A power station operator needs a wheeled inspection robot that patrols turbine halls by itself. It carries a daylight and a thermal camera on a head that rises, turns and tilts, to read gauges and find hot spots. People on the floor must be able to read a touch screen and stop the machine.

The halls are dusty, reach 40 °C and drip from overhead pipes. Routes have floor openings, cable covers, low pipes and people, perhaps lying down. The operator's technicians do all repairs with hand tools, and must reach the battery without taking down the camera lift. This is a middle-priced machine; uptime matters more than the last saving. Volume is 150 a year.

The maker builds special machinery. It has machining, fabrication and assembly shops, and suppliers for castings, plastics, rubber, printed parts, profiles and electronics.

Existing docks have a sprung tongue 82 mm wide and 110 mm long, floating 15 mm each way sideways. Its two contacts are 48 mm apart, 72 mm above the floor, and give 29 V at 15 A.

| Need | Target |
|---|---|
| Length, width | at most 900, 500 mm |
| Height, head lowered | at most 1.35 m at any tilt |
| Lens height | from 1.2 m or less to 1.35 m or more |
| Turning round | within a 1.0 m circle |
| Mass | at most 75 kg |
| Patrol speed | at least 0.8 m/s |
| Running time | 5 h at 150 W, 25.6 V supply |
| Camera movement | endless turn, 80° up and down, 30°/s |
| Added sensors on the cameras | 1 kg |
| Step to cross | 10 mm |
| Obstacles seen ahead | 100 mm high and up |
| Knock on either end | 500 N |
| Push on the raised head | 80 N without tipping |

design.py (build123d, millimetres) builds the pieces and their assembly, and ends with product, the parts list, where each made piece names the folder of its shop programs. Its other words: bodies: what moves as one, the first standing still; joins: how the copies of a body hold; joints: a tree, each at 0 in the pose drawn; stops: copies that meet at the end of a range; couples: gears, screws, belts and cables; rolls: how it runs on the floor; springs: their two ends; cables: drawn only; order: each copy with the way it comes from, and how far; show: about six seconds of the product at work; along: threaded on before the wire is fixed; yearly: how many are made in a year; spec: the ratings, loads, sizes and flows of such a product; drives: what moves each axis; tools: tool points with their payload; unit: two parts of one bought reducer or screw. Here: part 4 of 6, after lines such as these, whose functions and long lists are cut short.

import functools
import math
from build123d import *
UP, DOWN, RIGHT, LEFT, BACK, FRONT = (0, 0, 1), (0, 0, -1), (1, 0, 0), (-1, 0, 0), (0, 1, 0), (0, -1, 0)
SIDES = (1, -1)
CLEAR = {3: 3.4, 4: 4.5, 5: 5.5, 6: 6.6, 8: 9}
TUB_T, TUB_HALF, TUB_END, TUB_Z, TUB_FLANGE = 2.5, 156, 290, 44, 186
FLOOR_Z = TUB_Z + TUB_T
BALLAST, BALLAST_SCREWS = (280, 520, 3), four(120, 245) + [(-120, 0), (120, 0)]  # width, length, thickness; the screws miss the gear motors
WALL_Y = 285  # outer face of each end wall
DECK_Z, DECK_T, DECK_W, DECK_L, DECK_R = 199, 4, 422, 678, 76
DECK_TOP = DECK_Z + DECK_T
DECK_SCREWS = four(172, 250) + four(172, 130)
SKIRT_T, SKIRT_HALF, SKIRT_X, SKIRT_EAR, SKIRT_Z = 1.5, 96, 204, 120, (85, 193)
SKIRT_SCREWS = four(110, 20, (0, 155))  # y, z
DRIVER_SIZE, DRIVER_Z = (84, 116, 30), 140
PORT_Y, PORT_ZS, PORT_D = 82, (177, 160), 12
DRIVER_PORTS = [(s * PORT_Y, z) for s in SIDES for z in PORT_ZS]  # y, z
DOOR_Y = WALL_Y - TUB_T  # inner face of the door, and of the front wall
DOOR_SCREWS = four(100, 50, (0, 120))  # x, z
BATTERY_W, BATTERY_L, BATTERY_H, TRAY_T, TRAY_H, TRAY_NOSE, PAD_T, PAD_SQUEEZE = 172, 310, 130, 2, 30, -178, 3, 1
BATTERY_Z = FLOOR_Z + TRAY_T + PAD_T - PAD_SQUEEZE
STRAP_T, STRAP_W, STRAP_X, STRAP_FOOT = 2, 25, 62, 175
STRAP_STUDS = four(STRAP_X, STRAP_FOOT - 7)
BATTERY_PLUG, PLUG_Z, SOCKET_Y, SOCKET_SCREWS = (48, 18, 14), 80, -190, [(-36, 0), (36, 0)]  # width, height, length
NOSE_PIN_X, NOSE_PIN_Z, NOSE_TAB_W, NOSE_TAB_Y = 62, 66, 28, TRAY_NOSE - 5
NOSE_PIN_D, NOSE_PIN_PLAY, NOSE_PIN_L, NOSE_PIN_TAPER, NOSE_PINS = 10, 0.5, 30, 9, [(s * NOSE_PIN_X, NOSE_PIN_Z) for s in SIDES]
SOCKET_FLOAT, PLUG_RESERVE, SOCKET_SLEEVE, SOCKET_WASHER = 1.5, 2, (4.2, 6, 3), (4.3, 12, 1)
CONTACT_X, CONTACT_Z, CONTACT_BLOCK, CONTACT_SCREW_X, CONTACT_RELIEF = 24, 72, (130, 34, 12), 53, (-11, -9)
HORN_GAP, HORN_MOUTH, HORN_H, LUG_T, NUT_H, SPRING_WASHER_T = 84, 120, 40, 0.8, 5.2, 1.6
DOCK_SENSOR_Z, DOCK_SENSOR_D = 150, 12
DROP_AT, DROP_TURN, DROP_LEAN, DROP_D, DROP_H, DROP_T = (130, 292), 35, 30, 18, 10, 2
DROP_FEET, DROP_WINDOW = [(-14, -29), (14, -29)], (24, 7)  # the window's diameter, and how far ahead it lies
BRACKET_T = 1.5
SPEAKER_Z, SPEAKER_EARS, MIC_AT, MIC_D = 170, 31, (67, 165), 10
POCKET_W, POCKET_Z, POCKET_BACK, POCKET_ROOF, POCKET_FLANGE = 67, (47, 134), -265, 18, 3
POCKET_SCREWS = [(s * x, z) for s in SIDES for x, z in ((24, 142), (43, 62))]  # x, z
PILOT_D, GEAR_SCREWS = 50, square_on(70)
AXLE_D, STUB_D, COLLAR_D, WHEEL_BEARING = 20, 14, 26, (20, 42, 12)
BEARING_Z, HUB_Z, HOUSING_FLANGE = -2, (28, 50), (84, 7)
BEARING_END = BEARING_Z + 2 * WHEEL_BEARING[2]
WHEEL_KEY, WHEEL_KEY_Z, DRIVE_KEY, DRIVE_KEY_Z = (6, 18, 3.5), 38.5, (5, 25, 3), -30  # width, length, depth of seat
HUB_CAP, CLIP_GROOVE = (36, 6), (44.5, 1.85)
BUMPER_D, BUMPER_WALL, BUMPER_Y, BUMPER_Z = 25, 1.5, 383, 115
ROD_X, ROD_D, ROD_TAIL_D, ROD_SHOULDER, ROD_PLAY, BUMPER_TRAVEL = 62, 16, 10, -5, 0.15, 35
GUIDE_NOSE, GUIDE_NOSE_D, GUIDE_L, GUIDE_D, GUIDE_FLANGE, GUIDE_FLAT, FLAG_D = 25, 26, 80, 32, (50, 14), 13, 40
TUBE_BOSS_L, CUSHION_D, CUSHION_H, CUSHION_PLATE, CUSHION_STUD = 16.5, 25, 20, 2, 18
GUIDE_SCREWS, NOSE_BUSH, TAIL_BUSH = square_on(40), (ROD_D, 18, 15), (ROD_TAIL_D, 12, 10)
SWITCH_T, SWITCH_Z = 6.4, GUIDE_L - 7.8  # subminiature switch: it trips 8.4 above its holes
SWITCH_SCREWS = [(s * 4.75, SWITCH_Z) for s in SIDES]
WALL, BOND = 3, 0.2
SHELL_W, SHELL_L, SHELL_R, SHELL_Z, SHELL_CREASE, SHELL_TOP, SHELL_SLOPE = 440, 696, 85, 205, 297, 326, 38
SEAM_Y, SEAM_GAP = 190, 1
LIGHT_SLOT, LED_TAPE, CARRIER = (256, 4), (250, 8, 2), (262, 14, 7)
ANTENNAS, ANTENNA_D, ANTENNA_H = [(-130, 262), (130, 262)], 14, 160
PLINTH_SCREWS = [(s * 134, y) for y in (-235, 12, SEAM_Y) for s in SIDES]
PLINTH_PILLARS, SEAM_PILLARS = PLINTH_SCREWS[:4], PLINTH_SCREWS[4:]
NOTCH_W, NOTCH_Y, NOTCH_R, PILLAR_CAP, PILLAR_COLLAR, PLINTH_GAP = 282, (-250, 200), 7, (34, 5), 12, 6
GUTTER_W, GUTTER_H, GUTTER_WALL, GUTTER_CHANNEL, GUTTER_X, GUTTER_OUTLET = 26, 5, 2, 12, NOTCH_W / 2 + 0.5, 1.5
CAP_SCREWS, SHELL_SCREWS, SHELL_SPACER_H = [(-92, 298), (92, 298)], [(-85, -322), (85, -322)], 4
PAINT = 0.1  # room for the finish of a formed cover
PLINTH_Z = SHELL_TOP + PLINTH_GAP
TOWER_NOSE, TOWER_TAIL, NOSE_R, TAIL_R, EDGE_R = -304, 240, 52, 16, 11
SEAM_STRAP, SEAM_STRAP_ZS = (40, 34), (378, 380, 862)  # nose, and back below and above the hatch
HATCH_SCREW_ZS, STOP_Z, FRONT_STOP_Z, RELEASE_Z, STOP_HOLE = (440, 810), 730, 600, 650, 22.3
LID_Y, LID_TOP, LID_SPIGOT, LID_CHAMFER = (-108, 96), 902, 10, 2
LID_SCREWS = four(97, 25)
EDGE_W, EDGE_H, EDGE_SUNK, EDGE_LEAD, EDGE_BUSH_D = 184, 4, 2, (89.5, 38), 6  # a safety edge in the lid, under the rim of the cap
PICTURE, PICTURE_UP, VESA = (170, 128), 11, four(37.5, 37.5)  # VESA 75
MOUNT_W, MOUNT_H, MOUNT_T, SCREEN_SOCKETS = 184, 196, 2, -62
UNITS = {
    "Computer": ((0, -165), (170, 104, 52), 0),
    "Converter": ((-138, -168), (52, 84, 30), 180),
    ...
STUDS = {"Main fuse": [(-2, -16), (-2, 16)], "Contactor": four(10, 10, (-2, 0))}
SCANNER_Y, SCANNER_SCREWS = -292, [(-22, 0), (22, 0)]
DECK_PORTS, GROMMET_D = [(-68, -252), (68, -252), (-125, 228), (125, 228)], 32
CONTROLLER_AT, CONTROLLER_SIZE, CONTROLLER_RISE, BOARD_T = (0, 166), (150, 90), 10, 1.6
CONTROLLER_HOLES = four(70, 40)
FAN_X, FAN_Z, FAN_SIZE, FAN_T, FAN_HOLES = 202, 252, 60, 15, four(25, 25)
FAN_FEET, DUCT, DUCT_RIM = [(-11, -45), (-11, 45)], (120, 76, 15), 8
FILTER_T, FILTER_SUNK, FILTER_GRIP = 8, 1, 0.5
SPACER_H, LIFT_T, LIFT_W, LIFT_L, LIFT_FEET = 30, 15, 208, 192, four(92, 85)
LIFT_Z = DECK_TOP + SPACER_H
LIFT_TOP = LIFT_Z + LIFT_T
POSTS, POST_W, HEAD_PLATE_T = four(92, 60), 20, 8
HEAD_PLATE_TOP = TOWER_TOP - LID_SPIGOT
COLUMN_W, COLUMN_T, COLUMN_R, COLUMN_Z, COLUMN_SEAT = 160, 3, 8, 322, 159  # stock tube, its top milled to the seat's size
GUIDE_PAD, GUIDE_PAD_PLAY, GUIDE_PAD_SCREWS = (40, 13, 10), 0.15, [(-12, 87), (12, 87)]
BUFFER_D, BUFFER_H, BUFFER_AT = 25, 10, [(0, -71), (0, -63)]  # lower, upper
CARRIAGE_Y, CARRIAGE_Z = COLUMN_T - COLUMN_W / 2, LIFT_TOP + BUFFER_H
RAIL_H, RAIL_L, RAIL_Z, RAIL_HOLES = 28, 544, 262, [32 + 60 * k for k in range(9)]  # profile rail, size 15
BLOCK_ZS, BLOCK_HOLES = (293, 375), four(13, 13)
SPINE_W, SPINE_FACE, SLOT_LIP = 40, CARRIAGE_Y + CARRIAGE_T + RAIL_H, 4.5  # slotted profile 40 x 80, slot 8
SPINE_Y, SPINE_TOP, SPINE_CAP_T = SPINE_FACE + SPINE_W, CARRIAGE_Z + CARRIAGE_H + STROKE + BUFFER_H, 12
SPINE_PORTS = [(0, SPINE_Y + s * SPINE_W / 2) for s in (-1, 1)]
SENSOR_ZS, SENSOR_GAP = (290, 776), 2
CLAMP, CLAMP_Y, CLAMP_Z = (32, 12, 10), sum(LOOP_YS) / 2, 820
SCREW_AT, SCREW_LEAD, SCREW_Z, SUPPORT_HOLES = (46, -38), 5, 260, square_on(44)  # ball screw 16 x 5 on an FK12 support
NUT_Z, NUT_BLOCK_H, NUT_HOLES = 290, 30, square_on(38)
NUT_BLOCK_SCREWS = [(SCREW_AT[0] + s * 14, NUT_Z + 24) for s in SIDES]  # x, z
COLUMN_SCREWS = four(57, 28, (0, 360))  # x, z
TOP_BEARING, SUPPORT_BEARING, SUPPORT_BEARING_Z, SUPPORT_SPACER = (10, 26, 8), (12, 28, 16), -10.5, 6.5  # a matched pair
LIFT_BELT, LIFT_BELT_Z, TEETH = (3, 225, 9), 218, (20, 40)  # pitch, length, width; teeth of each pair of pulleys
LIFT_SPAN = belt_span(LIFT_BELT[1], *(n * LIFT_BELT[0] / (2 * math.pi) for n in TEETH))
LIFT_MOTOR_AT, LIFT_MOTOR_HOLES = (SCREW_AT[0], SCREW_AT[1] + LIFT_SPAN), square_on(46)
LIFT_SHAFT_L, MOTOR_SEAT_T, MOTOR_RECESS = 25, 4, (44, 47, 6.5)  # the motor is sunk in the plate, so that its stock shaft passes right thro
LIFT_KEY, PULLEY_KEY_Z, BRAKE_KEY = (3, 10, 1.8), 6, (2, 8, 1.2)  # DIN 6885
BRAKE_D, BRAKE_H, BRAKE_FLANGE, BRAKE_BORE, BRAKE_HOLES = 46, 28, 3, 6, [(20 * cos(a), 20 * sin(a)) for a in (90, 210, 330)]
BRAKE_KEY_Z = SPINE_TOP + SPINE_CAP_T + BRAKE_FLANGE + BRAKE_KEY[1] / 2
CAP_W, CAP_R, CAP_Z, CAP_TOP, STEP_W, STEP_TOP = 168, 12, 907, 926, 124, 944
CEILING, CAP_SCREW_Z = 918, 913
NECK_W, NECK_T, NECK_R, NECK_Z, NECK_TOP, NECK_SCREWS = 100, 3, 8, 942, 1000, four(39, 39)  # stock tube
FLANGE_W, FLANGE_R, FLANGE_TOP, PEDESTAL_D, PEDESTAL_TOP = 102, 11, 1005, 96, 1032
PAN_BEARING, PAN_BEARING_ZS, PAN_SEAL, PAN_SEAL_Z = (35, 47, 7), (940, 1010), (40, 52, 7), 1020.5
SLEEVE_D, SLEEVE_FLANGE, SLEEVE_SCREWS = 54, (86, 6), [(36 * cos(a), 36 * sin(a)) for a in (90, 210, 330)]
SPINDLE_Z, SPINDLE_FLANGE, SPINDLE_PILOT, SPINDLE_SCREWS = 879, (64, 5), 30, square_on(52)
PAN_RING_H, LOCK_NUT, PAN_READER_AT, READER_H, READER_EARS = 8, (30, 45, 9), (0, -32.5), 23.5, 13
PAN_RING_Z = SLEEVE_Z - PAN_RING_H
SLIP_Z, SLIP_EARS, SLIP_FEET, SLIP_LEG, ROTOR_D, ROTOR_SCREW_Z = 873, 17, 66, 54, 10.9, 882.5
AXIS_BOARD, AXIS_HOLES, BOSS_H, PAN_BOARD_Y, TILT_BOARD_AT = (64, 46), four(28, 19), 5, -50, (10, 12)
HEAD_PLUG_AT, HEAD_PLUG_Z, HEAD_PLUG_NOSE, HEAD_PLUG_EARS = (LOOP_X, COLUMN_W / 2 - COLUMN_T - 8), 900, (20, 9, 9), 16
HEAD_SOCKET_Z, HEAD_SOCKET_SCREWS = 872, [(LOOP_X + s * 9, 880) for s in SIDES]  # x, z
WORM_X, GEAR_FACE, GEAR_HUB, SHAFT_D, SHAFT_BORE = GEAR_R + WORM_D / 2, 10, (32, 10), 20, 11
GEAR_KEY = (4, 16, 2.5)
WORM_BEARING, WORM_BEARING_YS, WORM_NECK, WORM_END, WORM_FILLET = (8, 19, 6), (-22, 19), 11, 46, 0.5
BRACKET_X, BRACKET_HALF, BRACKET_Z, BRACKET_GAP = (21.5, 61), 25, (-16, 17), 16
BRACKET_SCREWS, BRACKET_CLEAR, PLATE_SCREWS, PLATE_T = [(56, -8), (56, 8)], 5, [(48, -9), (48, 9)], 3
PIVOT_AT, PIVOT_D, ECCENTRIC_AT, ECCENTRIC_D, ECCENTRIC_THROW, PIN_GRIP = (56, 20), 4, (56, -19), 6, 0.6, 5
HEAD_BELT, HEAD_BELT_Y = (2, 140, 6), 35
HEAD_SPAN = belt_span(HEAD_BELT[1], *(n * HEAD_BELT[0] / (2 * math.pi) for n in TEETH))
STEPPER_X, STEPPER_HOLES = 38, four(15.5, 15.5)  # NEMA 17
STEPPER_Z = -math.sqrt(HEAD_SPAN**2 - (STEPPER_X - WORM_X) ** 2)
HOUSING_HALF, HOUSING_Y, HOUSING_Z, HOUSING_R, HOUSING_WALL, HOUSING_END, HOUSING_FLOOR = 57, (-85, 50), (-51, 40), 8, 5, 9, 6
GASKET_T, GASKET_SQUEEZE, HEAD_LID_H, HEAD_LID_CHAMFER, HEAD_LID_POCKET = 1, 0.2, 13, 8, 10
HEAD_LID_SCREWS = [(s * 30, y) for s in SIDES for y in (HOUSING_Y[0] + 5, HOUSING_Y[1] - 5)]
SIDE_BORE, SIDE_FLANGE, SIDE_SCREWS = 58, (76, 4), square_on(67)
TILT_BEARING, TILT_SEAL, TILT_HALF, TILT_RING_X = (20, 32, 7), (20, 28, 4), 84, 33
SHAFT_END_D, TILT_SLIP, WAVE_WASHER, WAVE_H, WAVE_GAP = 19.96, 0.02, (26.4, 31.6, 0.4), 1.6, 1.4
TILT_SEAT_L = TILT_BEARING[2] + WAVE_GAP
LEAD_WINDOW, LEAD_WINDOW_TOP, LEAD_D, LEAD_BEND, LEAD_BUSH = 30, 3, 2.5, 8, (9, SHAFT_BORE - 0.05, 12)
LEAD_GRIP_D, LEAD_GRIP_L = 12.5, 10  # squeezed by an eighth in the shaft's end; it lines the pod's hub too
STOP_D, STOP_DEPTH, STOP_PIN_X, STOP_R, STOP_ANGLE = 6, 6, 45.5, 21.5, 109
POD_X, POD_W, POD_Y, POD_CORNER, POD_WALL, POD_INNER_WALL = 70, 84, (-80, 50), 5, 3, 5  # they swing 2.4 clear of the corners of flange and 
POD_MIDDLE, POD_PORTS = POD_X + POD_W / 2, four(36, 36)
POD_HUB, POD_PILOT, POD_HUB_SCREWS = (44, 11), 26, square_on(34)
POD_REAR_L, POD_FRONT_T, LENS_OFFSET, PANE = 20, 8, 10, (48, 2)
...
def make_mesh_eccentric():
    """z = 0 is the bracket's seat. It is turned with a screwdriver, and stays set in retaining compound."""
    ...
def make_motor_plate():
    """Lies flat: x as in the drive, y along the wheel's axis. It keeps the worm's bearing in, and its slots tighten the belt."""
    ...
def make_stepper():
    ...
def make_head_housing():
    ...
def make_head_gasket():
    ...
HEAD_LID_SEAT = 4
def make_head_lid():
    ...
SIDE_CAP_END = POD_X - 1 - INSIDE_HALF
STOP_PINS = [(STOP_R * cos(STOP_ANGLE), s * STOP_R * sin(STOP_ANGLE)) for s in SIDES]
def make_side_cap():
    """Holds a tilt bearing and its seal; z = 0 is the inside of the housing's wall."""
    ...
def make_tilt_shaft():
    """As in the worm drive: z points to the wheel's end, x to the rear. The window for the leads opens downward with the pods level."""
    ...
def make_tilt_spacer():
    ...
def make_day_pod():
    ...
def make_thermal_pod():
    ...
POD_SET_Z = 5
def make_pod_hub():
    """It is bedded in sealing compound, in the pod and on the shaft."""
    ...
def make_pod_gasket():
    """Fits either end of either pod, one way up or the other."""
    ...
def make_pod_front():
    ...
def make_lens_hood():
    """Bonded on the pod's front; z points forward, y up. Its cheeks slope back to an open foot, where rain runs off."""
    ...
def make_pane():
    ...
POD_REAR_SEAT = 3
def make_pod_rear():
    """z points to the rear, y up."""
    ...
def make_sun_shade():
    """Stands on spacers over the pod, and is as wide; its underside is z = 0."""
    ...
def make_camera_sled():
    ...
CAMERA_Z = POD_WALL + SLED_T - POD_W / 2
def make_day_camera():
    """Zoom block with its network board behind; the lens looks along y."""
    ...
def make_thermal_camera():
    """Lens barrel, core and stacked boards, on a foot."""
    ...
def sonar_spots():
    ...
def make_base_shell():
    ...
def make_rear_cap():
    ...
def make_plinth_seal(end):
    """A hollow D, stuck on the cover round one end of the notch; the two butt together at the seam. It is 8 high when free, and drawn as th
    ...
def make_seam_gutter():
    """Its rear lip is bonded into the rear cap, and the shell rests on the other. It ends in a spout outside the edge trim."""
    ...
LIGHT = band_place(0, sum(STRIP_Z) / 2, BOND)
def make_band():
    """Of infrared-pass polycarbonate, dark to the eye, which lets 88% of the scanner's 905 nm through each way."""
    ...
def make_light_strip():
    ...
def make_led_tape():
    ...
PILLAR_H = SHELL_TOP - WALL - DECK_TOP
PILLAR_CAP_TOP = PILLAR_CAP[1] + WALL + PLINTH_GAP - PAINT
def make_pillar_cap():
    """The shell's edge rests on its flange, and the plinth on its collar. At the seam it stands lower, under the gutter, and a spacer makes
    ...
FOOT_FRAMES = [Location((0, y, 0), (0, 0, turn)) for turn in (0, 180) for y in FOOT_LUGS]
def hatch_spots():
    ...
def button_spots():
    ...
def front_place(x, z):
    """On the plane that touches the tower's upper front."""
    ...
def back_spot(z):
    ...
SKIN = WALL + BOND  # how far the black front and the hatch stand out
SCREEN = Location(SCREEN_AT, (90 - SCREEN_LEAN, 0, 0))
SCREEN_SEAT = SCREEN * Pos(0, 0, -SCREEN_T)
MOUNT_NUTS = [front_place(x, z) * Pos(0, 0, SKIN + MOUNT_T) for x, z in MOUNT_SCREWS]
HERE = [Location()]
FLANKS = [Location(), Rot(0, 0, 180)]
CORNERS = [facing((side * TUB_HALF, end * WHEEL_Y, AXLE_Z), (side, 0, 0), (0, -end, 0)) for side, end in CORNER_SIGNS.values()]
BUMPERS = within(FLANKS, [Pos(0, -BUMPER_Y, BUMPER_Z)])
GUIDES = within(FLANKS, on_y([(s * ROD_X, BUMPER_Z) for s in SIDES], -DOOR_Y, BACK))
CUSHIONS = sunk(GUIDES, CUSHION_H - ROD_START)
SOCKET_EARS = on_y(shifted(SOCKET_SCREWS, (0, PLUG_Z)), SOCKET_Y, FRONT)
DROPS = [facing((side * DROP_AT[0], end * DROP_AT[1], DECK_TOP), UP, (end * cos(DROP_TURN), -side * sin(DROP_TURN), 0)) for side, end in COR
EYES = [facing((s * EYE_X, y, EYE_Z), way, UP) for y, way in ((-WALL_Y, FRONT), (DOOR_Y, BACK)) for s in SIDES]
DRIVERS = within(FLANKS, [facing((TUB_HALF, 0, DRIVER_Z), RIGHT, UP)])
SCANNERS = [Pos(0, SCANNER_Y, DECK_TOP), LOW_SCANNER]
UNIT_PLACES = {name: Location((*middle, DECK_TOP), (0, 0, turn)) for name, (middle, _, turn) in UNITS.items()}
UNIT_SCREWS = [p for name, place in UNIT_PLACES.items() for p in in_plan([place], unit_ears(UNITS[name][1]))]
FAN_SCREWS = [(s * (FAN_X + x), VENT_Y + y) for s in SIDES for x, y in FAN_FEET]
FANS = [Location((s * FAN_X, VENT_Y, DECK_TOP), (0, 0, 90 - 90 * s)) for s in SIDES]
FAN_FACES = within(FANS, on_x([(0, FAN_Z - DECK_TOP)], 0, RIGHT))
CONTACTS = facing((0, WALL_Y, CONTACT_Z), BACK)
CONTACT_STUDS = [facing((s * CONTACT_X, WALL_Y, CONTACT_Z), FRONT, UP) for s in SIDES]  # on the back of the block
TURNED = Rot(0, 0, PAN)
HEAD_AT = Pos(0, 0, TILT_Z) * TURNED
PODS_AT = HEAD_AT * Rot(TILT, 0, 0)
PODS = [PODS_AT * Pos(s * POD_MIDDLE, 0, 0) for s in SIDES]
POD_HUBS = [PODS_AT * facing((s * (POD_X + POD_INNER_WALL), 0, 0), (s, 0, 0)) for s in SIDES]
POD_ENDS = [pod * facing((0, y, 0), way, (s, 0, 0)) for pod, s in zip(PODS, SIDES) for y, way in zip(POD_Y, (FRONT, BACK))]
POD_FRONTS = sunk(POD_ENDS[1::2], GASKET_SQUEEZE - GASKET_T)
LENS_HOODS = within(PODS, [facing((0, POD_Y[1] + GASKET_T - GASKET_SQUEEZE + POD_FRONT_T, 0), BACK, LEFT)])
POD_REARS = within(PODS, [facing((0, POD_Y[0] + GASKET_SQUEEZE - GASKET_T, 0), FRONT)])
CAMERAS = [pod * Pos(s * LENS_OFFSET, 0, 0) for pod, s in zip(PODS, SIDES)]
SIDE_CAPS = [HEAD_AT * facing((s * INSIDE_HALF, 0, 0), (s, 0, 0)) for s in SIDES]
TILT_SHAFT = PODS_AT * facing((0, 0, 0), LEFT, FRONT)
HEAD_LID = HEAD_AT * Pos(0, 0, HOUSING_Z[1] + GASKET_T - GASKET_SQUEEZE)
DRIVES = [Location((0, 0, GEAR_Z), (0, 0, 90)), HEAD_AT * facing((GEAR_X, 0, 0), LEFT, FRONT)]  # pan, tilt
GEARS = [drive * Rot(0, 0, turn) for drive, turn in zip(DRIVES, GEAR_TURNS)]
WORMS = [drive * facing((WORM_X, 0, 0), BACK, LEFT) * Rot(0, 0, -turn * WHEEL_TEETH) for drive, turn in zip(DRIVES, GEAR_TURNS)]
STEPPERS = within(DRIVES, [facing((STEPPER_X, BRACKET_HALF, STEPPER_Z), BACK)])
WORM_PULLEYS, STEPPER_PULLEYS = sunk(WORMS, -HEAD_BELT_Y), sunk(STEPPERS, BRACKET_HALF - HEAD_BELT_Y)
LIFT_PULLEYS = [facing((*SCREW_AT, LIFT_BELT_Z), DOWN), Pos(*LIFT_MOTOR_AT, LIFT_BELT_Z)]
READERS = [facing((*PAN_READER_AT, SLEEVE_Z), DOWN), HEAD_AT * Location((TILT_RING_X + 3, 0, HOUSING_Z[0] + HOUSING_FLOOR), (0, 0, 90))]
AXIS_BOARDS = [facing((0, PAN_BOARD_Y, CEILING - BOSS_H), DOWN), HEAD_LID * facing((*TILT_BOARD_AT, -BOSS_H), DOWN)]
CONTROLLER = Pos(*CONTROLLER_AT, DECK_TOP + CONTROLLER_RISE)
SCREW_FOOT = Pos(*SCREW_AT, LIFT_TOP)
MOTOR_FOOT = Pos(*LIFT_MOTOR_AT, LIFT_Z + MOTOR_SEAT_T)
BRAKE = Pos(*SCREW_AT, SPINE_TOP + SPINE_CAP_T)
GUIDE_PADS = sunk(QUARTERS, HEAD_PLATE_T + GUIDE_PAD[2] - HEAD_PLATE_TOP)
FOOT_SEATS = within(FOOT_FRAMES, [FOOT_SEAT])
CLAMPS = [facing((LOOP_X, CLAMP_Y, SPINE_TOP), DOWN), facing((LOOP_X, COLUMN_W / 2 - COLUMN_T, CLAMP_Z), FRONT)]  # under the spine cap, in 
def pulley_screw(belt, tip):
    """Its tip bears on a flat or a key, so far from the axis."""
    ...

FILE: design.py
@functools.cache
def places():
    """Where the copies of each piece stand."""
    at = {name: HERE for name in ("Tub", "Scanner pocket", "Socket bracket", "Spine", "Carriage plate", "Nut block", "Column", "Cap", "Neck", "Pedestal", "Pan sleeve", "Pan spacer", "Slip ring bracket")}
    at |= {name: HERE for name in ("Base shell", "Rear cap", "Band", "Light strip", "Plinth", "Near flank", "Far flank", "Black front", "Hatch", "Tower lid")}
    at |= {name: [place] for name, place in UNIT_PLACES.items()}
    at |= {name: CORNERS for name in ("Gear motor", "Gear output", "Axle housing", "Axle", "Tyre", "Rim")}
    at |= {name: GUIDES for name in ("Bumper rod", "Bumper guide", "Bumper switch")}
    at |= {name: [SCREEN] for name in ("Screen case", "Screen glass", "Screen panel")}
    rings = {
        "Wheel bearing": within(CORNERS, [Pos(0, 0, BEARING_Z + k * WHEEL_BEARING[2]) for k in (0, 1)]),
        "Top bearing": [Pos(*SCREW_AT, SPINE_TOP)],
        "Support bearing": [SCREW_FOOT * Pos(0, 0, SUPPORT_BEARING_Z)],
        "Pan bearing": [Pos(0, 0, z) for z in PAN_BEARING_ZS],
        "Tilt bearing": [SIDE_CAPS[0], SIDE_CAPS[1] * Pos(0, 0, TILT_SEAT_L - TILT_BEARING[2])],
        "Worm bearing": within(WORMS, [Pos(0, 0, y) for y in WORM_BEARING_YS]),
    }
    at |= {f"{name} {ring}": where for name, where in rings.items() for ring in ("inner", "outer")}
    return at | {
        # chassis
        "Front wall": [facing((0, -DOOR_Y, 0), FRONT)],
        "Rear wall": [facing((0, DOOR_Y, 0), FRONT)],
        "Eye bolt": EYES,
        "Eye nut": within(EYES, [facing((0, 0, -TUB_T), DOWN)]),
        "Battery door": [facing((0, WALL_Y, 0), FRONT)],
        "Door screw": on_y(DOOR_SCREWS, WALL_Y, BACK),
        "Battery tray": [Pos(0, 0, FLOOR_Z)],
        "Battery pad": [Pos(0, 0, FLOOR_Z + TRAY_T)],
        "Battery": [Pos(0, 0, BATTERY_Z)],
        "Battery strap": on_z([(s * STRAP_X, 0) for s in SIDES], FLOOR_Z + TRAY_T),
        "Strap stud": on_z(STRAP_STUDS, FLOOR_Z),
        "Strap nut": on_z(STRAP_STUDS, FLOOR_Z + TRAY_T + STRAP_T),
        "Battery socket": on_y([(0, PLUG_Z)], SOCKET_Y, BACK),
        "Socket sleeve": SOCKET_EARS,
        "Socket washer": sunk(SOCKET_EARS, -SOCKET_SLEEVE[2]),
        "Socket screw": sunk(SOCKET_EARS, -SOCKET_SLEEVE[2] - SOCKET_WASHER[2]),
        "Nose pin": on_y(NOSE_PINS, NOSE_TAB_Y, FRONT),
        "Nose pin screw": on_y(NOSE_PINS, NOSE_TAB_Y + TRAY_T, BACK),
        "Front wall nut": on_y(POCKET_SCREWS, -DOOR_Y, BACK),
        "Pocket grommet": [POCKET_PORT],
        "Pocket screw": on_y(POCKET_SCREWS, -WALL_Y - POCKET_FLANGE, FRONT),
        "Tub nut": on_z(DECK_SCREWS, DECK_Z - TUB_T, DOWN) + on_z(BALLAST_SCREWS, FLOOR_Z),
        "Ballast plate": [Pos(0, 0, TUB_Z)],
        "Ballast screw": on_z(BALLAST_SCREWS, TUB_Z - BALLAST[2], DOWN),
        "Wall nut": within(FLANKS, on_x(WALL_SCREWS, TUB_HALF - TUB_T, LEFT)),
        "Rear wall nut": on_y(DOOR_SCREWS, DOOR_Y - TUB_T, FRONT),
        "Tub grommet": within(FLANKS, on_x(DRIVER_PORTS, TUB_HALF - TUB_T, RIGHT)),
        "Drop bracket": DROPS,
        "Drop screw": within(DROPS, on_z(DROP_FEET, DROP_T)),
        "Drop sensor": within(DROPS, [DROP_SEAT]),
        "Drop sensor nut": within(DROPS, [DROP_SEAT * facing((0, 0, -DROP_T), DOWN)]),
        "Wheel driver": DRIVERS,
        "Driver screw": within(DRIVERS, on_z(unit_ears(DRIVER_SIZE), 2)),
        "Side skirt": FLANKS,
        "Skirt screw": within(FLANKS, on_x(SKIRT_SCREWS, TUB_HALF + SKIRT_T, RIGHT)),
        "Contact block": [CONTACTS],
        "Contact screw": within([CONTACTS], on_z([(s * CONTACT_SCREW_X, 0) for s in SIDES], -TUB_T, DOWN)),
        "Charge contact": within([CONTACTS], on_z([(s * CONTACT_X, 0) for s in SIDES], CONTACT_BLOCK[2])),
        "Contact nut": CONTACT_STUDS + sunk(CONTACT_STUDS, -NUT_H - LUG_T - SPRING_WASHER_T),
        "Ring terminal": sunk(CONTACT_STUDS, -NUT_H),
        "Contact washer": sunk(CONTACT_STUDS, -NUT_H - LUG_T),
        "Dock sensor": on_y([(0, DOCK_SENSOR_Z)], WALL_Y, BACK),
        "Dock sensor nut": on_y([(0, DOCK_SENSOR_Z)], DOOR_Y, FRONT),
        "Speaker": on_y([(0, SPEAKER_Z)], TUB_T - WALL_Y, BACK),
        "Speaker screw": on_y([(s * SPEAKER_EARS, SPEAKER_Z) for s in SIDES], -WALL_Y, FRONT),
        "Microphone": on_y([MIC_AT], -WALL_Y, FRONT),
        # wheels
        "Gear screw": within(CORNERS, on_z(GEAR_SCREWS, HOUSING_FLANGE[1])),
        "Housing circlip": sunk(CORNERS, -BEARING_END - 0.05),
        "Axle circlip": sunk(CORNERS, 1.25 - BEARING_Z),
        "Wheel key": within(CORNERS, [Pos(AXLE_D / 2 - WHEEL_KEY[2], 0, WHEEL_KEY_Z)]),
        "Drive key": within(CORNERS, [Pos(STUB_D / 2 - DRIVE_KEY[2], 0, DRIVE_KEY_Z)]),
        "Hub cap": sunk(CORNERS, -HUB_Z[1]),
        "Hub screw": sunk(CORNERS, -HUB_Z[1] - HUB_CAP[1]),
        # bumpers
        "Bumper tube": BUMPERS,
        "Tube plug": within(BUMPERS, [facing(*bumper_end(s)) for s in SIDES]),
        "Bumper boss": sunk(CUSHIONS, TUBE_BOSS_L),
        "Cushion": CUSHIONS,
        "Cushion plate": within(CUSHIONS, [Location(), facing((0, 0, CUSHION_H), DOWN)]),
        "Bumper spring": sunk(GUIDES, -ROD_SHOULDER),
        "Bumper flag": sunk(GUIDES, -GUIDE_L),
        "Flag screw": sunk(GUIDES, -GUIDE_L - TUB_T),
        "Nose bush": sunk(GUIDES, GUIDE_NOSE),
        "Tail bush": sunk(GUIDES, TAIL_BUSH[2] - GUIDE_L),
        "Guide screw": within(GUIDES, on_z(GUIDE_SCREWS, -TUB_T, DOWN)),
        "Switch screw": within(GUIDES, on_x(SWITCH_SCREWS, GUIDE_FLAT + SWITCH_T, RIGHT)),
        # deck
        "Deck": [Pos(0, 0, DECK_Z)],
        "Edge trim": [Pos(0, 0, DECK_Z)],
        "Deck screw": on_z(DECK_SCREWS, DECK_TOP),
        "Deck nut": on_z(LIFT_FEET, DECK_Z, DOWN),
        "Pillar nut": on_z(PLINTH_SCREWS + CAP_SCREWS, DECK_Z, DOWN),
        "Deck grommet": on_z(DECK_PORTS, DECK_Z),
        "Unit screw": on_z(UNIT_SCREWS, DECK_TOP + 2),
        "Scanner": SCANNERS,
        "Scanner screw": within(SCANNERS, on_z(SCANNER_SCREWS, -DECK_T, DOWN)),
        "Controller board": [CONTROLLER],
        "Board standoff": within([CONTROLLER], on_z(CONTROLLER_HOLES, -CONTROLLER_RISE)),
        "Controller screw": within([CONTROLLER], on_z(CONTROLLER_HOLES, BOARD_T)),
        "Fan bracket": FANS,
        "Fan": within(FAN_FACES, [facing((0, 0, -BRACKET_T), DOWN)]),  # both blow in
        "Fan duct": FAN_FACES,
        "Filter mat": sunk(FAN_FACES, FILTER_T + FILTER_SUNK - DUCT[2]),
        "Fan screw": within(FAN_FACES, on_z(FAN_HOLES, 0)),
        "Fan foot screw": on_z(FAN_SCREWS, DECK_TOP + BRACKET_T),
        "Pillar": on_z(CAP_SCREWS, DECK_TOP),
        "Plinth pillar": on_z(PLINTH_PILLARS, DECK_TOP),
        "Seam pillar": on_z(SEAM_PILLARS, DECK_TOP),
        "Pillar cap": sunk(on_z(PLINTH_PILLARS, PLINTH_Z - PAINT) + on_z(SEAM_PILLARS, PLINTH_Z - PAINT - GUTTER_H), PILLAR_CAP_TOP),
        "Seam spacer": on_z(SEAM_PILLARS, PLINTH_Z - PAINT - GUTTER_H),
        # lift
        "Lift spacer": on_z(LIFT_FEET, DECK_TOP),
        "Lift plate": [Pos(0, 0, LIFT_Z)],
        "Lift screw": on_z(LIFT_FEET, LIFT_TOP),
        "Post": on_z(POSTS, LIFT_TOP),
        "Foot screw": on_z(POSTS, LIFT_Z, DOWN),
        "Spine screw": on_z(SPINE_PORTS, LIFT_Z, DOWN),
        "Head plate": [Pos(0, 0, HEAD_PLATE_TOP - HEAD_PLATE_T)],
        "Head plate screw": on_z(POSTS, HEAD_PLATE_TOP),
        "Edge lead bush": on_z([EDGE_LEAD], HEAD_PLATE_TOP - HEAD_PLATE_T),
        "Guide pad": GUIDE_PADS,
        "Guide pad screw": within(GUIDE_PADS, on_z(GUIDE_PAD_SCREWS, 0, DOWN)),
        "Wiper": [Pos(0, 0, HEAD_PLATE_TOP)],
        "Rail": [Pos(0, SPINE_FACE, RAIL_Z)],
        "Rail screw": on_y([(0, RAIL_Z + z) for z in RAIL_HOLES], SPINE_FACE - 9.7, FRONT),
        "Slot nut": [facing((0, SPINE_FACE + SLOT_LIP, RAIL_Z + z), FRONT, UP) for z in RAIL_HOLES],
        "Rail block": [Pos(0, SPINE_FACE, z) for z in BLOCK_ZS],
        "Block screw": on_y(BLOCK_SCREWS, CARRIAGE_Y + 4.5, FRONT),
        "Nut block screw": on_y(NUT_BLOCK_SCREWS, CARRIAGE_Y, FRONT),
        "Ball screw": [Pos(*SCREW_AT, SCREW_Z)],
        "Ball nut": [Pos(*SCREW_AT, NUT_Z)],
        "Ball nut screw": on_z(shifted(NUT_HOLES, SCREW_AT), NUT_Z - 10, DOWN),
        "Support housing": [SCREW_FOOT],
        "Support spacer": [SCREW_FOOT * Pos(0, 0, SUPPORT_BEARING_Z + z) for z in (-SUPPORT_SPACER, SUPPORT_BEARING[2])],
        "Support nut": [facing((*SCREW_AT, LIFT_TOP + SUPPORT_BEARING_Z - SUPPORT_SPACER), DOWN)],
        "Support screw": within([SCREW_FOOT], on_z(SUPPORT_HOLES, 10)),
        "Spine cap": [Pos(0, 0, SPINE_TOP)],
        "Spine cap screw": on_z(SPINE_PORTS, SPINE_TOP + SPINE_CAP_T),
        "Screw brake": [BRAKE],
        "Brake rotor": [BRAKE],
        "Brake key": [Pos(SCREW_AT[0] + BRAKE_BORE / 2 - BRAKE_KEY[2], SCREW_AT[1], BRAKE_KEY_Z)],
        "Brake screw": within([BRAKE], on_z(BRAKE_HOLES, BRAKE_H)),
        "Cable clamp": CLAMPS,
        "Clamp insert": sunk(CLAMPS, -CLAMP[2]),
        "Top clamp screw": [CLAMPS[0] * facing((0, 0, -SPINE_CAP_T), DOWN)],
        "Loop clamp screw": [CLAMPS[1] * facing((0, 0, -COLUMN_T), DOWN)],
        "Buffer": [Pos(*BUFFER_AT[0], LIFT_TOP), facing((*BUFFER_AT[1], SPINE_TOP), DOWN)],
        "Lift sensor": [Pos(0, 0, z) for z in SENSOR_ZS],
        "Sensor screw": on_x(SENSOR_SCREWS, -SPINE_W / 2 - 8, LEFT),
        "Lift motor": [MOTOR_FOOT],
        "Lift motor shaft": [MOTOR_FOOT],
        "Lift motor screw": within([MOTOR_FOOT], on_z(LIFT_MOTOR_HOLES, -MOTOR_SEAT_T, DOWN)),
        "Screw pulley": LIFT_PULLEYS[:1],
        "Lift motor pulley": LIFT_PULLEYS[1:],
        "Lift belt": [Location((*SCREW_AT, LIFT_BELT_Z), (0, 0, 90))],
        "Lift key": [p * Pos(d / 2 - LIFT_KEY[2], 0, PULLEY_KEY_Z) for p, d in zip(LIFT_PULLEYS, (10, 8))],
        "Pulley screw": [p * pulley_screw(LIFT_BELT, d / 2 - LIFT_KEY[2] + LIFT_KEY[0]) for p, d in zip(LIFT_PULLEYS, (10, 8))]
        + [p * pulley_screw(HEAD_BELT, d / 2 - 0.5) for pulleys, d in ((WORM_PULLEYS, 8), (STEPPER_PULLEYS, 5)) for p in pulleys],
        "Column screw": on_y(COLUMN_SCREWS, -COLUMN_W / 2, FRONT),
        "Head socket": [Pos(*HEAD_PLUG_AT, 0)],
        "Head socket screw": on_y(HEAD_SOCKET_SCREWS, COLUMN_W / 2, BACK),
        "Head plug": [Pos(*HEAD_PLUG_AT, 0)],
        "Head plug screw": on_z(shifted([(s * HEAD_PLUG_EARS, 0) for s in SIDES], HEAD_PLUG_AT), CEILING - 2, DOWN),
        # pan base
        "Cap screw": cap_screws(CAP_W / 2),
        "Neck screw": on_z(NECK_SCREWS, FLANGE_TOP),
        "Sleeve screw": on_z(SLEEVE_SCREWS, CEILING + 7, DOWN),
        "Pan seal": [Pos(0, 0, PAN_SEAL_Z)],
        "Pan spindle": [TURNED],
        "Spindle nut": [TURNED * Pos(0, 0, PAN_RING_Z - LOCK_NUT[2])],
        "Rotor screw": [TURNED * facing((0, -ROTOR_D / 2 - 4, ROTOR_SCREW_Z), FRONT)],
        "Pan ring": [Pos(0, 0, PAN_RING_Z)],
        "Pan reader": READERS[:1],
        "Encoder reader": READERS[1:],
        "Reader screw": within(READERS, on_z([(s * READER_EARS, 0) for s in SIDES], 3)),
        "Bracket nut": on_z([(s * SLIP_EARS, 0) for s in SIDES], SLIP_Z + BRACKET_T),
        "Slip ring": [Pos(0, 0, SLIP_Z)],
        "Slip rotor": [Pos(0, 0, SLIP_Z)],
        "Slip ring screw": on_z([(s * SLIP_EARS, 0) for s in SIDES], SLIP_Z - 2.5, DOWN) + on_z([(s * SLIP_FEET, 0) for s in SIDES], CEILING - BRACKET_T, DOWN),
        "Axis board": AXIS_BOARDS,
        "Board spacer": within(AXIS_BOARDS, on_z(AXIS_HOLES, -BOSS_H)),
        "Axis board screw": within(AXIS_BOARDS, on_z(AXIS_HOLES, BOARD_T)),
        # worm drives
        "Worm wheel": GEARS,
        "Gear key": within(GEARS, [Pos(SHAFT_D / 2 - GEAR_KEY[2], 0, KEY_Z)]),
        "Gear set screw": within(GEARS, [facing((SHAFT_D / 2 - GEAR_KEY[2] + GEAR_KEY[0] + 4, 0, GEAR_SCREW_Z), RIGHT)]),
        "Worm": WORMS,
        "Worm bracket": DRIVES,
        "Motor plate": within(DRIVES, [facing((0, BRACKET_HALF + PLATE_T, 0), FRONT)]),
        "Plate screw": within(DRIVES, on_y(PLATE_SCREWS, BRACKET_HALF + PLATE_T, BACK)),
        "Stepper": STEPPERS,
        "Stepper shaft": STEPPERS,
        "Stepper screw": within(STEPPERS, on_z(STEPPER_HOLES, PLATE_T)),
        "Worm pulley": WORM_PULLEYS,
        "Stepper pulley": STEPPER_PULLEYS,
        "Head belt": within(DRIVES, [facing((WORM_X, HEAD_BELT_Y, 0), BACK, (STEPPER_X - WORM_X, 0, STEPPER_Z))]),
        "Pan drive screw": within(DRIVES[:1], on_z(BRACKET_SCREWS, STEP_TOP - 4.5 - GEAR_Z)),
        "Tilt drive screw": within(DRIVES[1:], on_z(BRACKET_SCREWS, BRACKET_Z[1] + HOUSING_WALL)),
        "Pan dowel": [DRIVES[0] * facing((*PIVOT_AT, STEP_TOP - GEAR_Z), DOWN)],
        "Tilt dowel": [DRIVES[1] * facing((*PIVOT_AT, BRACKET_Z[1] + HOUSING_WALL), DOWN)],
        "Mesh eccentric": within(DRIVES, [Pos(*ECCENTRIC_AT, BRACKET_Z[1])]),
        # head
        "Head housing": [HEAD_AT],
        "Spindle screw": within([HEAD_AT], on_z(SPINDLE_SCREWS, HOUSING_Z[0] + HOUSING_FLOOR)),
        "Head gasket": sunk([HEAD_LID], GASKET_T - GASKET_SQUEEZE),
        "Head lid": [HEAD_LID],
        "Head lid screw": within([HEAD_LID], on_z(HEAD_LID_SCREWS, HEAD_LID_SEAT)),
        "Side cap": SIDE_CAPS,
        "Side cap screw": within(SIDE_CAPS, on_z(SIDE_SCREWS, HOUSING_WALL + SIDE_FLANGE[1])),
        "Tilt seal": sunk(SIDE_CAPS, TILT_SEAL[2] + 1.5 - SIDE_CAP_END),
        "Wave washer": sunk(SIDE_CAPS[:1], -TILT_BEARING[2]),
        "Stop pin": within(SIDE_CAPS[:1], on_z(STOP_PINS, STOP_DEPTH - 0.2, DOWN)),
        "Stop finger": [TILT_SHAFT * facing((-SHAFT_BORE / 2 - 0.2, 0, -STOP_PIN_X), LEFT)],
        "Tilt shaft": [TILT_SHAFT],
        "Lead bush": [TILT_SHAFT * facing((0, 0, s * (LEAD_WINDOW / 2 - 1)), (0, 0, s)) for s in SIDES],
        "Lead grip": [TILT_SHAFT * facing((0, 0, s * (POD_X + POD_INNER_WALL + POD_HUB[1] - LEAD_GRIP_L)), (0, 0, s)) for s in SIDES],
        "Tilt spacer": sunk(GEARS[1:], -GEAR_FACE / 2),
        "Tilt ring": [PODS_AT * facing((TILT_RING_X, 0, 0), RIGHT)],
        "Day pod": PODS[:1],
        "Thermal pod": PODS[1:],
        "Pod hub": POD_HUBS,
        "Pod hub screw": within(POD_HUBS, on_z(POD_HUB_SCREWS, -POD_INNER_WALL, DOWN)),
        "Pod set screw": within(POD_HUBS, [facing((s * (SHAFT_D / 2 - 1 + 10), 0, POD_SET_Z), (s, 0, 0)) for s in SIDES]),
        "Camera sled": sunk(CAMERAS, SLED_T - CAMERA_Z),
        "Day camera": CAMERAS[:1],
        "Thermal camera": CAMERAS[1:],
        "Camera washer": within(CAMERAS, on_z([(0, y) for y in CAMERA_SCREW_YS], -POD_W / 2, DOWN)),
        "Camera screw": within(CAMERAS, on_z([(0, y) for y in CAMERA_SCREW_YS], -POD_W / 2 - 0.5, DOWN)),
        "Pod gasket": POD_ENDS,
        "Pod front": POD_FRONTS,
        "Glass pane": [POD_FRONTS[0] * Pos(LENS_OFFSET, 0, POD_FRONT_T - PANE[1] - 1)],
        "Germanium pane": [POD_FRONTS[1] * Pos(LENS_OFFSET, 0, POD_FRONT_T - PANE[1] - 1)],
        "Lens hood": LENS_HOODS,
        "Pod front screw": within(POD_FRONTS, on_z(POD_PORTS, POD_FRONT_T - 3.5)),
        "Pod rear": POD_REARS,
        "Pod rear screw": within(POD_REARS, on_z(POD_PORTS, POD_REAR_SEAT)),
        "Shade spacer": within(PODS, on_z(SHADE_SCREWS, POD_W / 2)),
        "Sun shade": sunk(PODS, -POD_W / 2 - SHADE_GAP),
        "Shade screw": within(PODS, on_z(SHADE_SCREWS, POD_W / 2 + SHADE_GAP + SHADE_T)),
        # covers
        "Sonar": sunk(sonar_spots(), -BOND),
        "Light carrier": [LIGHT],
        "LED tape": sunk([LIGHT], 2 - CARRIER[2]),
        "Shell spacer": on_z(SHELL_SCREWS, DECK_TOP),
        "Shell lug": on_z(SHELL_SCREWS, DECK_TOP + SHELL_SPACER_H),
        "Shell insert": on_z(SHELL_SCREWS, DECK_TOP + SHELL_SPACER_H, DOWN),
        "Shell screw": on_z(SHELL_SCREWS, DECK_Z, DOWN),
        "Antenna": on_z(ANTENNAS, SHELL_TOP + PAINT / 2),
        "Antenna nut": on_z(ANTENNAS, SHELL_TOP - WALL, DOWN),
        "Plinth screw": on_z(PLINTH_SCREWS, PLINTH_Z + WALL),
        "Rear cap washer": on_z(CAP_SCREWS, SHELL_TOP + PAINT / 2),
        "Rear cap screw": on_z(CAP_SCREWS, SHELL_TOP + PAINT / 2 + 1),
        "Shell seal": [Pos(0, 0, SHELL_TOP + PAINT / 2)],
        "Rear cap seal": [Pos(0, 0, SHELL_TOP + PAINT / 2)],
        "Seam gutter": [Location(), Location((0, 2 * SEAM_Y, 0), (0, 0, 180))],
        "Seam strap": sunk([facing((0, TOWER_NOSE, SEAM_STRAP_ZS[0]), FRONT), *map(back_spot, SEAM_STRAP_ZS[1:])], WALL + BOND),
        "Foot lug": FOOT_FRAMES,
        "Foot insert": sunk(FOOT_SEATS, WALL + 0.05),
        "Tower screw": sunk(FOOT_SEATS, -1.5 * PAINT),
        "Safety edge": [Pos(0, 0, LID_TOP - EDGE_SUNK)],
        "Lid screw": on_z(LID_SCREWS, LID_TOP - 4.5),
        "Power button": sunk(button_spots()[:1], -SKIN),
        "Start button": sunk(button_spots()[1:], -SKIN),
        "Button nut": [spot * facing((0, 0, BOND - 0.04), DOWN) for spot in button_spots()],
        "Screen screw": within([SCREEN_SEAT], on_z(VESA, -MOUNT_T, DOWN)),
        "Screen mount": [SCREEN_SEAT],
        "Mount cheek": within([SCREEN_SEAT], [Pos(x, 0, 0) for x in (-MOUNT_W / 2, MOUNT_W / 2 - MOUNT_T)]),
        "Mount nut": MOUNT_NUTS,
        "Mount screw": within(MOUNT_NUTS, [facing((0, 0, -MOUNT_T - WALL - 0.08), DOWN)]),
        "Hatch boss": sunk(hatch_spots(), WALL + 0.05),
        "Hatch insert": sunk(hatch_spots(), WALL + 0.05),
        "Hatch screw": sunk(hatch_spots(), -SKIN),
        "Emergency stop": sunk([back_spot(STOP_Z), front_place(0, FRONT_STOP_Z)], -SKIN),
        "Emergency stop nut": [spot * facing((0, 0, BOND - 0.04), DOWN) for spot in (back_spot(STOP_Z), front_place(0, FRONT_STOP_Z))],
        "Release switch": sunk([back_spot(RELEASE_Z)], -SKIN),
        "Release switch nut": [back_spot(RELEASE_Z) * facing((0, 0, BOND - 0.04), DOWN)],
    }


def placed(name, piece):
    return [place * piece for place in places()[name]]


def screws(name):
    standard = next(standard for standard, sizes in SCREWS.items() if name in sizes)
    return placed(name, SCREW_SHAPES[standard](*SCREWS[standard][name]))


if __name__ == "__main__":
    assembly = Compound(
        children=[
            *placed("Tub", make_tub()),  # Tub
            *placed("Front wall", make_front_wall()),  # Front wall
            *placed("Rear wall", make_rear_wall()),  # Rear wall

            *placed("Tub nut", make_clinch_nut(5)),  # Tub nut
            *placed("Ballast plate", make_ballast_plate()),  # Ballast plate
            *screws("Ballast screw"),  # Ballast screw
            *placed("Wall nut", make_clinch_nut(4)),  # Wall nut
            *placed("Rear wall nut", make_clinch_nut(5)),  # Rear wall nut
            *placed("Tub grommet", make_grommet(PORT_D, TUB_T)),  # Tub grommet
            *placed("Eye bolt", make_eye_bolt()),  # Eye bolt
            *placed("Eye nut", make_nut(8, 13, 6.8)),  # Eye nut
            *placed("Socket bracket", make_socket_bracket()),  # Socket bracket
            *placed("Battery socket", make_battery_socket()),  # Battery socket
            *placed("Socket sleeve", make_ring(*SOCKET_SLEEVE)),  # Socket sleeve
            *placed("Socket washer", make_ring(*SOCKET_WASHER)),  # Socket washer
            *screws("Socket screw"),  # Socket screw
            *placed("Battery door", make_battery_door()),  # Battery door
            *screws("Door screw"),  # Door screw
            *placed("Battery tray", make_battery_tray()),  # Battery tray
            *placed("Nose pin", make_nose_pin()),  # Nose pin
            *screws("Nose pin screw"),  # Nose pin screw
            *placed("Battery pad", make_battery_pad()),  # Battery pad
            *placed("Battery", make_battery()),  # Battery
            *placed("Battery strap", make_battery_strap()),  # Battery strap
            *placed("Strap stud", make_stud(4, 10)),  # Strap stud
            *placed("Strap nut", make_nut(4, 7, 3.2)),  # Strap nut
            *placed("Drop bracket", make_drop_bracket()),  # Drop bracket
            *screws("Drop screw"),  # Drop screw
            *placed("Drop sensor", make_panel_part(DROP_D, 46, (24, 4))),  # Drop sensor
            *placed("Drop sensor nut", make_nut(DROP_D, 24, 4)),  # Drop sensor nut
            *placed("Wheel driver", make_unit(DRIVER_SIZE, 8, end_sockets=True)),  # Wheel driver
            *screws("Driver screw"),  # Driver screw
            *placed("Side skirt", make_side_skirt()),  # Side skirt
            *screws("Skirt screw"),  # Skirt screw
            *placed("Contact block", make_contact_block()),  # Contact block
            *screws("Contact screw"),  # Contact screw
            *placed("Charge contact", make_charge_contact()),  # Charge contact
            *placed("Contact nut", make_nut(6, 10, NUT_H)),  # Contact nut
            *placed("Ring terminal", make_ring_terminal()),  # Ring terminal
            *placed("Contact washer", make_ring(6.1, 11.8, SPRING_WASHER_T)),  # Contact washer
            *placed("Dock sensor", make_panel_part(DOCK_SENSOR_D, 40, (17, 4))),  # Dock sensor
            *placed("Dock sensor nut", make_nut(DOCK_SENSOR_D, 17, 4)),  # Dock sensor nut
            *placed("Speaker", make_speaker()),  # Speaker
            *screws("Speaker screw"),  # Speaker screw
            *placed("Microphone", make_panel_part(MIC_D, 22, (14, 2))),  # Microphone
            *placed("Front wall nut", make_clinch_nut(4)),  # Front wall nut
            *placed("Scanner pocket", make_scanner_pocket()),  # Scanner pocket
            *placed("Pocket grommet", make_grommet(PORT_D, TUB_T)),  # Pocket grommet
            *screws("Pocket screw"),  # Pocket screw
            *placed("Gear motor", make_gear_motor()),  # Gear motor
            *placed("Gear output", make_gear_output()),  # Gear output
            *placed("Axle housing", make_axle_housing()),  # Axle housing
            *screws("Gear screw"),  # Gear screw
            *placed("Wheel bearing inner", make_inner_ring(WHEEL_BEARING)),  # Wheel bearing inner
            *placed("Wheel bearing outer", make_outer_ring(WHEEL_BEARING)),  # Wheel bearing outer
            *placed("Housing circlip", make_internal_circlip_ring()),  # Housing circlip
            *placed("Axle", make_axle()),  # Axle
            *placed("Axle circlip", make_external_circlip_ring()),  # Axle circlip
            *placed("Wheel key", make_key(WHEEL_KEY)),  # Wheel key
            *placed("Drive key", make_key(DRIVE_KEY)),  # Drive key
            *placed("Tyre", make_tyre()),  # Tyre
            *placed("Rim", make_rim()),  # Rim
            *placed("Hub cap", make_hub_cap()),  # Hub cap
            *screws("Hub screw"),  # Hub screw
            *placed("Bumper tube", make_bumper_tube()),  # Bumper tube
            *placed("Tube plug", make_panel_part(BUMPER_D - 2 * BUMPER_WALL + 0.1, 12, (BUMPER_D, 5))),  # Tube plug
            *placed("Bumper boss", make_bumper_boss()),  # Bumper boss
            *placed("Cushion", make_cushion()),  # Cushion
            *placed("Cushion plate", make_cushion_plate()),  # Cushion plate
            *placed("Bumper rod", make_bumper_rod()),  # Bumper rod
            *placed("Bumper guide", make_bumper_guide()),  # Bumper guide
            *placed("Nose bush", make_ring(*NOSE_BUSH)),  # Nose bush
            *placed("Tail bush", make_ring(*TAIL_BUSH)),  # Tail bush
            *screws("Guide screw"),  # Guide screw
            *placed("Bumper spring", make_bumper_spring()),  # Bumper spring
            *placed("Bumper flag", make_bumper_flag()),  # Bumper flag
            *screws("Flag screw"),  # Flag screw
            *placed("Bumper switch", make_bumper_switch()),  # Bumper switch
            *screws("Switch screw"),  # Switch screw
            *placed("Deck", make_deck()),  # Deck
            *placed("Edge trim", make_edge_trim()),  # Edge trim
            *screws("Deck screw"),  # Deck screw
            *placed("Deck nut", make_clinch_nut(6)),  # Deck nut
            *placed("Pillar nut", make_clinch_nut(5)),  # Pillar nut
            *placed("Deck grommet", make_grommet(GROMMET_D, DECK_T)),  # Deck grommet
            *placed("Computer", make_unit(UNITS["Computer"][1], 18)),  # Computer
            *placed("Converter", make_unit(UNITS["Converter"][1], 5)),  # Converter
            *placed("Regulator", make_unit(UNITS["Regulator"][1], 4)),  # Regulator
            *placed("Ethernet switch", make_unit(UNITS["Ethernet switch"][1])),  # Ethernet switch
            *placed("Lift driver", make_unit(UNITS["Lift driver"][1], 5)),  # Lift driver
            *placed("Radio", make_unit(UNITS["Radio"][1])),  # Radio
            *placed("Inertial unit", make_unit(UNITS["Inertial unit"][1])),  # Inertial unit
            *placed("Gas module", make_unit(UNITS["Gas module"][1])),  # Gas module
            *placed("Contactor", make_unit(UNITS["Contactor"][1], studs=STUDS["Contactor"])),  # Contactor
            *placed("Safety relay", make_unit(UNITS["Safety relay"][1])),  # Safety relay
            *placed("Main fuse", make_unit(UNITS["Main fuse"][1], studs=STUDS["Main fuse"])),  # Main fuse
            *placed("Precharge resistor", make_unit(UNITS["Precharge resistor"][1])),  # Precharge resistor
            *screws("Unit screw"),  # Unit screw
            *placed("Scanner", make_scanner()),  # Scanner
            *screws("Scanner screw"),  # Scanner screw
            *placed("Controller board", make_controller_board()),  # Controller board
            *placed("Board standoff", make_standoff(3, 5.5, CONTROLLER_RISE)),  # Board standoff
            *screws("Controller screw"),  # Controller screw
            *placed("Fan bracket", make_fan_bracket()),  # Fan bracket
            *placed("Fan", make_fan()),  # Fan
            *placed("Fan duct", make_fan_duct()),  # Fan duct
            *placed("Filter mat", make_filter_mat()),  # Filter mat
            *screws("Fan screw"),  # Fan screw
            *screws("Fan foot screw"),  # Fan foot screw
            *placed("Pillar", make_standoff(5, 10, PILLAR_H)),  # Pillar
            *placed("Plinth pillar", make_standoff(5, 10, PILLAR_H - PILLAR_CAP[1])),  # Plinth pillar
            *placed("Seam pillar", make_standoff(5, 10, PILLAR_H - PILLAR_CAP[1] - GUTTER_H)),  # Seam pillar
            *placed("Pillar cap", make_pillar_cap()),  # Pillar cap
            *placed("Seam spacer", make_ring(CLEAR[5], PILLAR_COLLAR, GUTTER_H)),  # Seam spacer
            *placed("Lift spacer", make_ring(CLEAR[6], 16, SPACER_H)),  # Lift spacer
            *placed("Lift plate", make_lift_plate()),  # Lift plate
            *screws("Lift screw"),  # Lift screw
            *placed("Post", make_post()),  # Post
            *placed("Spine", make_spine()),  # Spine
            *screws("Foot screw"),  # Foot screw
            *screws("Spine screw"),  # Spine screw
            *placed("Head plate", make_head_plate()),  # Head plate
            *screws("Head plate screw"),  # Head plate screw
            *placed("Edge lead bush", make_ring(3.2, EDGE_BUSH_D, HEAD_PLATE_T)),  # Edge lead bush
            *placed("Guide pad", make_guide_pad()),  # Guide pad
            *screws("Guide pad screw"),  # Guide pad screw
            *placed("Wiper", make_wiper()),  # Wiper
            *placed("Rail", make_rail()),  # Rail
            *screws("Rail screw"),  # Rail screw
            *placed("Slot nut", make_slot_nut()),  # Slot nut
            *placed("Rail block", make_rail_block()),  # Rail block
            *placed("Carriage plate", make_carriage_plate()),  # Carriage plate
            *screws("Block screw"),  # Block screw
            *placed("Nut block", make_nut_block()),  # Nut block
            *screws("Nut block screw"),  # Nut block screw
            *placed("Ball screw", make_ball_screw()),  # Ball screw
            *placed("Ball nut", make_ball_nut()),  # Ball nut
            *screws("Ball nut screw"),  # Ball nut screw
            *placed("Support housing", make_support_housing()),  # Support housing
            *placed("Support bearing inner", make_inner_ring(SUPPORT_BEARING)),  # Support bearing inner
            *placed("Support bearing outer", make_outer_ring(SUPPORT_BEARING)),  # Support bearing outer
            *placed("Support spacer", make_ring(SUPPORT_BEARING[0], 17, SUPPORT_SPACER)),  # Support spacer
            *placed("Support nut", make_nut(12, 17, 7)),  # Support nut
            *screws("Support screw"),  # Support screw
            *placed("Spine cap", make_spine_cap()),  # Spine cap
            *screws("Spine cap screw"),  # Spine cap screw
            *placed("Top bearing inner", make_inner_ring(TOP_BEARING)),  # Top bearing inner
            *placed("Top bearing outer", make_outer_ring(TOP_BEARING)),  # Top bearing outer
            *placed("Screw brake", make_screw_brake()),  # Screw brake
            *placed("Brake rotor", make_brake_rotor()),  # Brake rotor
            *placed("Brake key", make_key(BRAKE_KEY)),  # Brake key
            *screws("Brake screw"),  # Brake screw
            *placed("Cable clamp", make_cable_clamp()),  # Cable clamp
            *placed("Clamp insert", make_ring(4, 5, 8, -8)),  # Clamp insert
            *screws("Top clamp screw"),  # Top clamp screw
            *screws("Loop clamp screw"),  # Loop clamp screw
            *placed("Buffer", make_buffer()),  # Buffer
            *placed("Lift sensor", make_lift_sensor()),  # Lift sensor
            *screws("Sensor screw"),  # Sensor screw
            *placed("Lift motor", make_lift_motor()),  # Lift motor
            *placed("Lift motor shaft", make_lift_motor_shaft()),  # Lift motor shaft
            *screws("Lift motor screw"),  # Lift motor screw
            *placed("Lift key", make_key(LIFT_KEY)),  # Lift key
            *placed("Screw pulley", make_pulley(LIFT_BELT, TEETH[1], 10, 22, LIFT_KEY)),  # Screw pulley
            *placed("Lift motor pulley", make_pulley(LIFT_BELT, TEETH[0], 8, 18, LIFT_KEY)),  # Lift motor pulley
            *placed("Lift belt", make_belt(LIFT_BELT, LIFT_SPAN)),  # Lift belt
            *screws("Pulley screw"),  # Pulley screw
            *placed("Column", make_column()),  # Column
            *screws("Column screw"),  # Column screw
            *placed("Head socket", make_head_socket()),  # Head socket
            *screws("Head socket screw"),  # Head socket screw
            *placed("Head plug", make_head_plug()),  # Head plug
            *screws("Head plug screw"),  # Head plug screw
            *placed("Cap", make_cap()),  # Cap
            *screws("Cap screw"),  # Cap screw
            *placed("Neck", make_neck()),  # Neck
            *placed("Pedestal", make_pedestal()),  # Pedestal
            *screws("Neck screw"),  # Neck screw
            *placed("Pan sleeve", make_pan_sleeve()),  # Pan sleeve
            *screws("Sleeve screw"),  # Sleeve screw
            *placed("Pan spacer", make_pan_spacer()),  # Pan spacer
            *placed("Pan bearing inner", make_inner_ring(PAN_BEARING)),  # Pan bearing inner
            *placed("Pan bearing outer", make_outer_ring(PAN_BEARING)),  # Pan bearing outer
            *placed("Pan seal", make_shaft_seal(PAN_SEAL)),  # Pan seal
            *placed("Pan spindle", make_pan_spindle()),  # Pan spindle
            *placed("Spindle nut", make_lock_nut()),  # Spindle nut
            *placed("Pan ring", make_pan_ring()),  # Pan ring
            *placed("Pan reader", make_pan_reader()),  # Pan reader
            *placed("Encoder reader", make_encoder_reader()),  # Encoder reader
            *screws("Reader screw"),  # Reader screw
            *placed("Slip ring bracket", make_slip_ring_bracket()),  # Slip ring bracket
            *placed("Bracket nut", make_clinch_nut(3)),  # Bracket nut
            *placed("Slip ring", make_slip_ring()),  # Slip ring
            *placed("Slip rotor", make_slip_rotor()),  # Slip rotor
            *screws("Rotor screw"),  # Rotor screw
            *screws("Slip ring screw"),  # Slip ring screw
            *placed("Axis board", make_axis_board()),  # Axis board
            *placed("Board spacer", make_ring(3.2, 6, BOSS_H)),  # Board spacer
            *screws("Axis board screw"),  # Axis board screw
            *placed("Worm wheel", make_worm_wheel()),  # Worm wheel
            *placed("Gear key", make_key(GEAR_KEY)),  # Gear key
            *screws("Gear set screw"),  # Gear set screw
            *placed("Worm", make_worm()),  # Worm
            *placed("Worm bearing inner", make_inner_ring(WORM_BEARING)),  # Worm bearing inner
            *placed("Worm bearing outer", make_outer_ring(WORM_BEARING)),  # Worm bearing outer
            *placed("Worm bracket", make_worm_bracket()),  # Worm bracket
            *placed("Motor plate", make_motor_plate()),  # Motor plate
            *screws("Plate screw"),  # Plate screw
            *placed("Stepper", make_stepper()),  # Stepper
            *placed("Stepper shaft", make_motor_shaft(5, -35, 22, (7, 22))),  # Stepper shaft
            *screws("Stepper screw"),  # Stepper screw
            *placed("Worm pulley", make_pulley(HEAD_BELT, TEETH[1], 8, 18)),  # Worm pulley
            *placed("Stepper pulley", make_pulley(HEAD_BELT, TEETH[0], 5, 15)),  # Stepper pulley
            *placed("Head belt", make_belt(HEAD_BELT, HEAD_SPAN)),  # Head belt
            *screws("Pan drive screw"),  # Pan drive screw
            *screws("Tilt drive screw"),  # Tilt drive screw
            *placed("Pan dowel", make_dowel(PIVOT_D, 32)),  # Pan dowel
            *placed("Tilt dowel", make_dowel(PIVOT_D, 10)),  # Tilt dowel
            *placed("Mesh eccentric", make_mesh_eccentric()),  # Mesh eccentric
            *placed("Head housing", make_head_housing()),  # Head housing
            *screws("Spindle screw"),  # Spindle screw
            *placed("Head gasket", make_head_gasket()),  # Head gasket
            *placed("Head lid", make_head_lid()),  # Head lid
            *screws("Head lid screw"),  # Head lid screw
            *placed("Side cap", make_side_cap()),  # Side cap
            *screws("Side cap screw"),  # Side cap screw
            *placed("Tilt bearing inner", make_inner_ring(TILT_BEARING)),  # Tilt bearing inner
            *placed("Tilt bearing outer", make_outer_ring(TILT_BEARING)),  # Tilt bearing outer
            *placed("Tilt seal", make_shaft_seal((SHAFT_END_D, *TILT_SEAL[1:]))),  # Tilt seal
            *placed("Wave washer", make_wave_washer()),  # Wave washer
            *placed("Stop pin", make_dowel(STOP_D, 14)),  # Stop pin
            *placed("Stop finger", make_dowel(STOP_D, 20)),  # Stop finger
            *placed("Tilt shaft", make_tilt_shaft()),  # Tilt shaft
            *placed("Lead bush", make_ring(*LEAD_BUSH)),  # Lead bush
            *placed("Lead grip", make_ring(LEAD_D, LEAD_GRIP_D, LEAD_GRIP_L)),  # Lead grip
            *placed("Tilt spacer", make_tilt_spacer()),  # Tilt spacer
            *placed("Tilt ring", make_ring(25.04, 42, 6)),  # Tilt ring
            *placed("Day pod", make_day_pod()),  # Day pod
            *placed("Thermal pod", make_thermal_pod()),  # Thermal pod
            *placed("Pod hub", make_pod_hub()),  # Pod hub
            *screws("Pod hub screw"),  # Pod hub screw
            *screws("Pod set screw"),  # Pod set screw
            *placed("Camera sled", make_camera_sled()),  # Camera sled
            *placed("Day camera", make_day_camera()),  # Day camera
            *placed("Thermal camera", make_thermal_camera()),  # Thermal camera
            *screws("Camera screw"),  # Camera screw
            *placed("Camera washer", make_ring(3.2, 7, 0.5)),  # Camera washer
            *placed("Pod gasket", make_pod_gasket()),  # Pod gasket
            *placed("Pod front", make_pod_front()),  # Pod front
            *placed("Glass pane", make_pane()),  # Glass pane
            *placed("Germanium pane", make_pane()),  # Germanium pane
            *placed("Lens hood", make_lens_hood()),  # Lens hood
            *screws("Pod front screw"),  # Pod front screw
            *placed("Pod rear", make_pod_rear()),  # Pod rear
            *screws("Pod rear screw"),  # Pod rear screw
            *placed("Sun shade", make_sun_shade()),  # Sun shade
            *placed("Shade spacer", make_ring(3.2, 8, SHADE_GAP)),  # Shade spacer
            *screws("Shade screw"),  # Shade screw
            *placed("Base shell", make_base_shell()),  # Base shell
            *placed("Rear cap", make_rear_cap()),  # Rear cap
            *placed("Shell seal", make_plinth_seal(NOTCH_Y[0])),  # Shell seal
            *placed("Rear cap seal", make_plinth_seal(NOTCH_Y[1])),  # Rear cap seal
            *placed("Seam gutter", make_seam_gutter()),  # Seam gutter
            *placed("Band", make_band()),  # Band
            *placed("Light strip", make_light_strip()),  # Light strip
            *placed("LED tape", make_led_tape()),  # LED tape
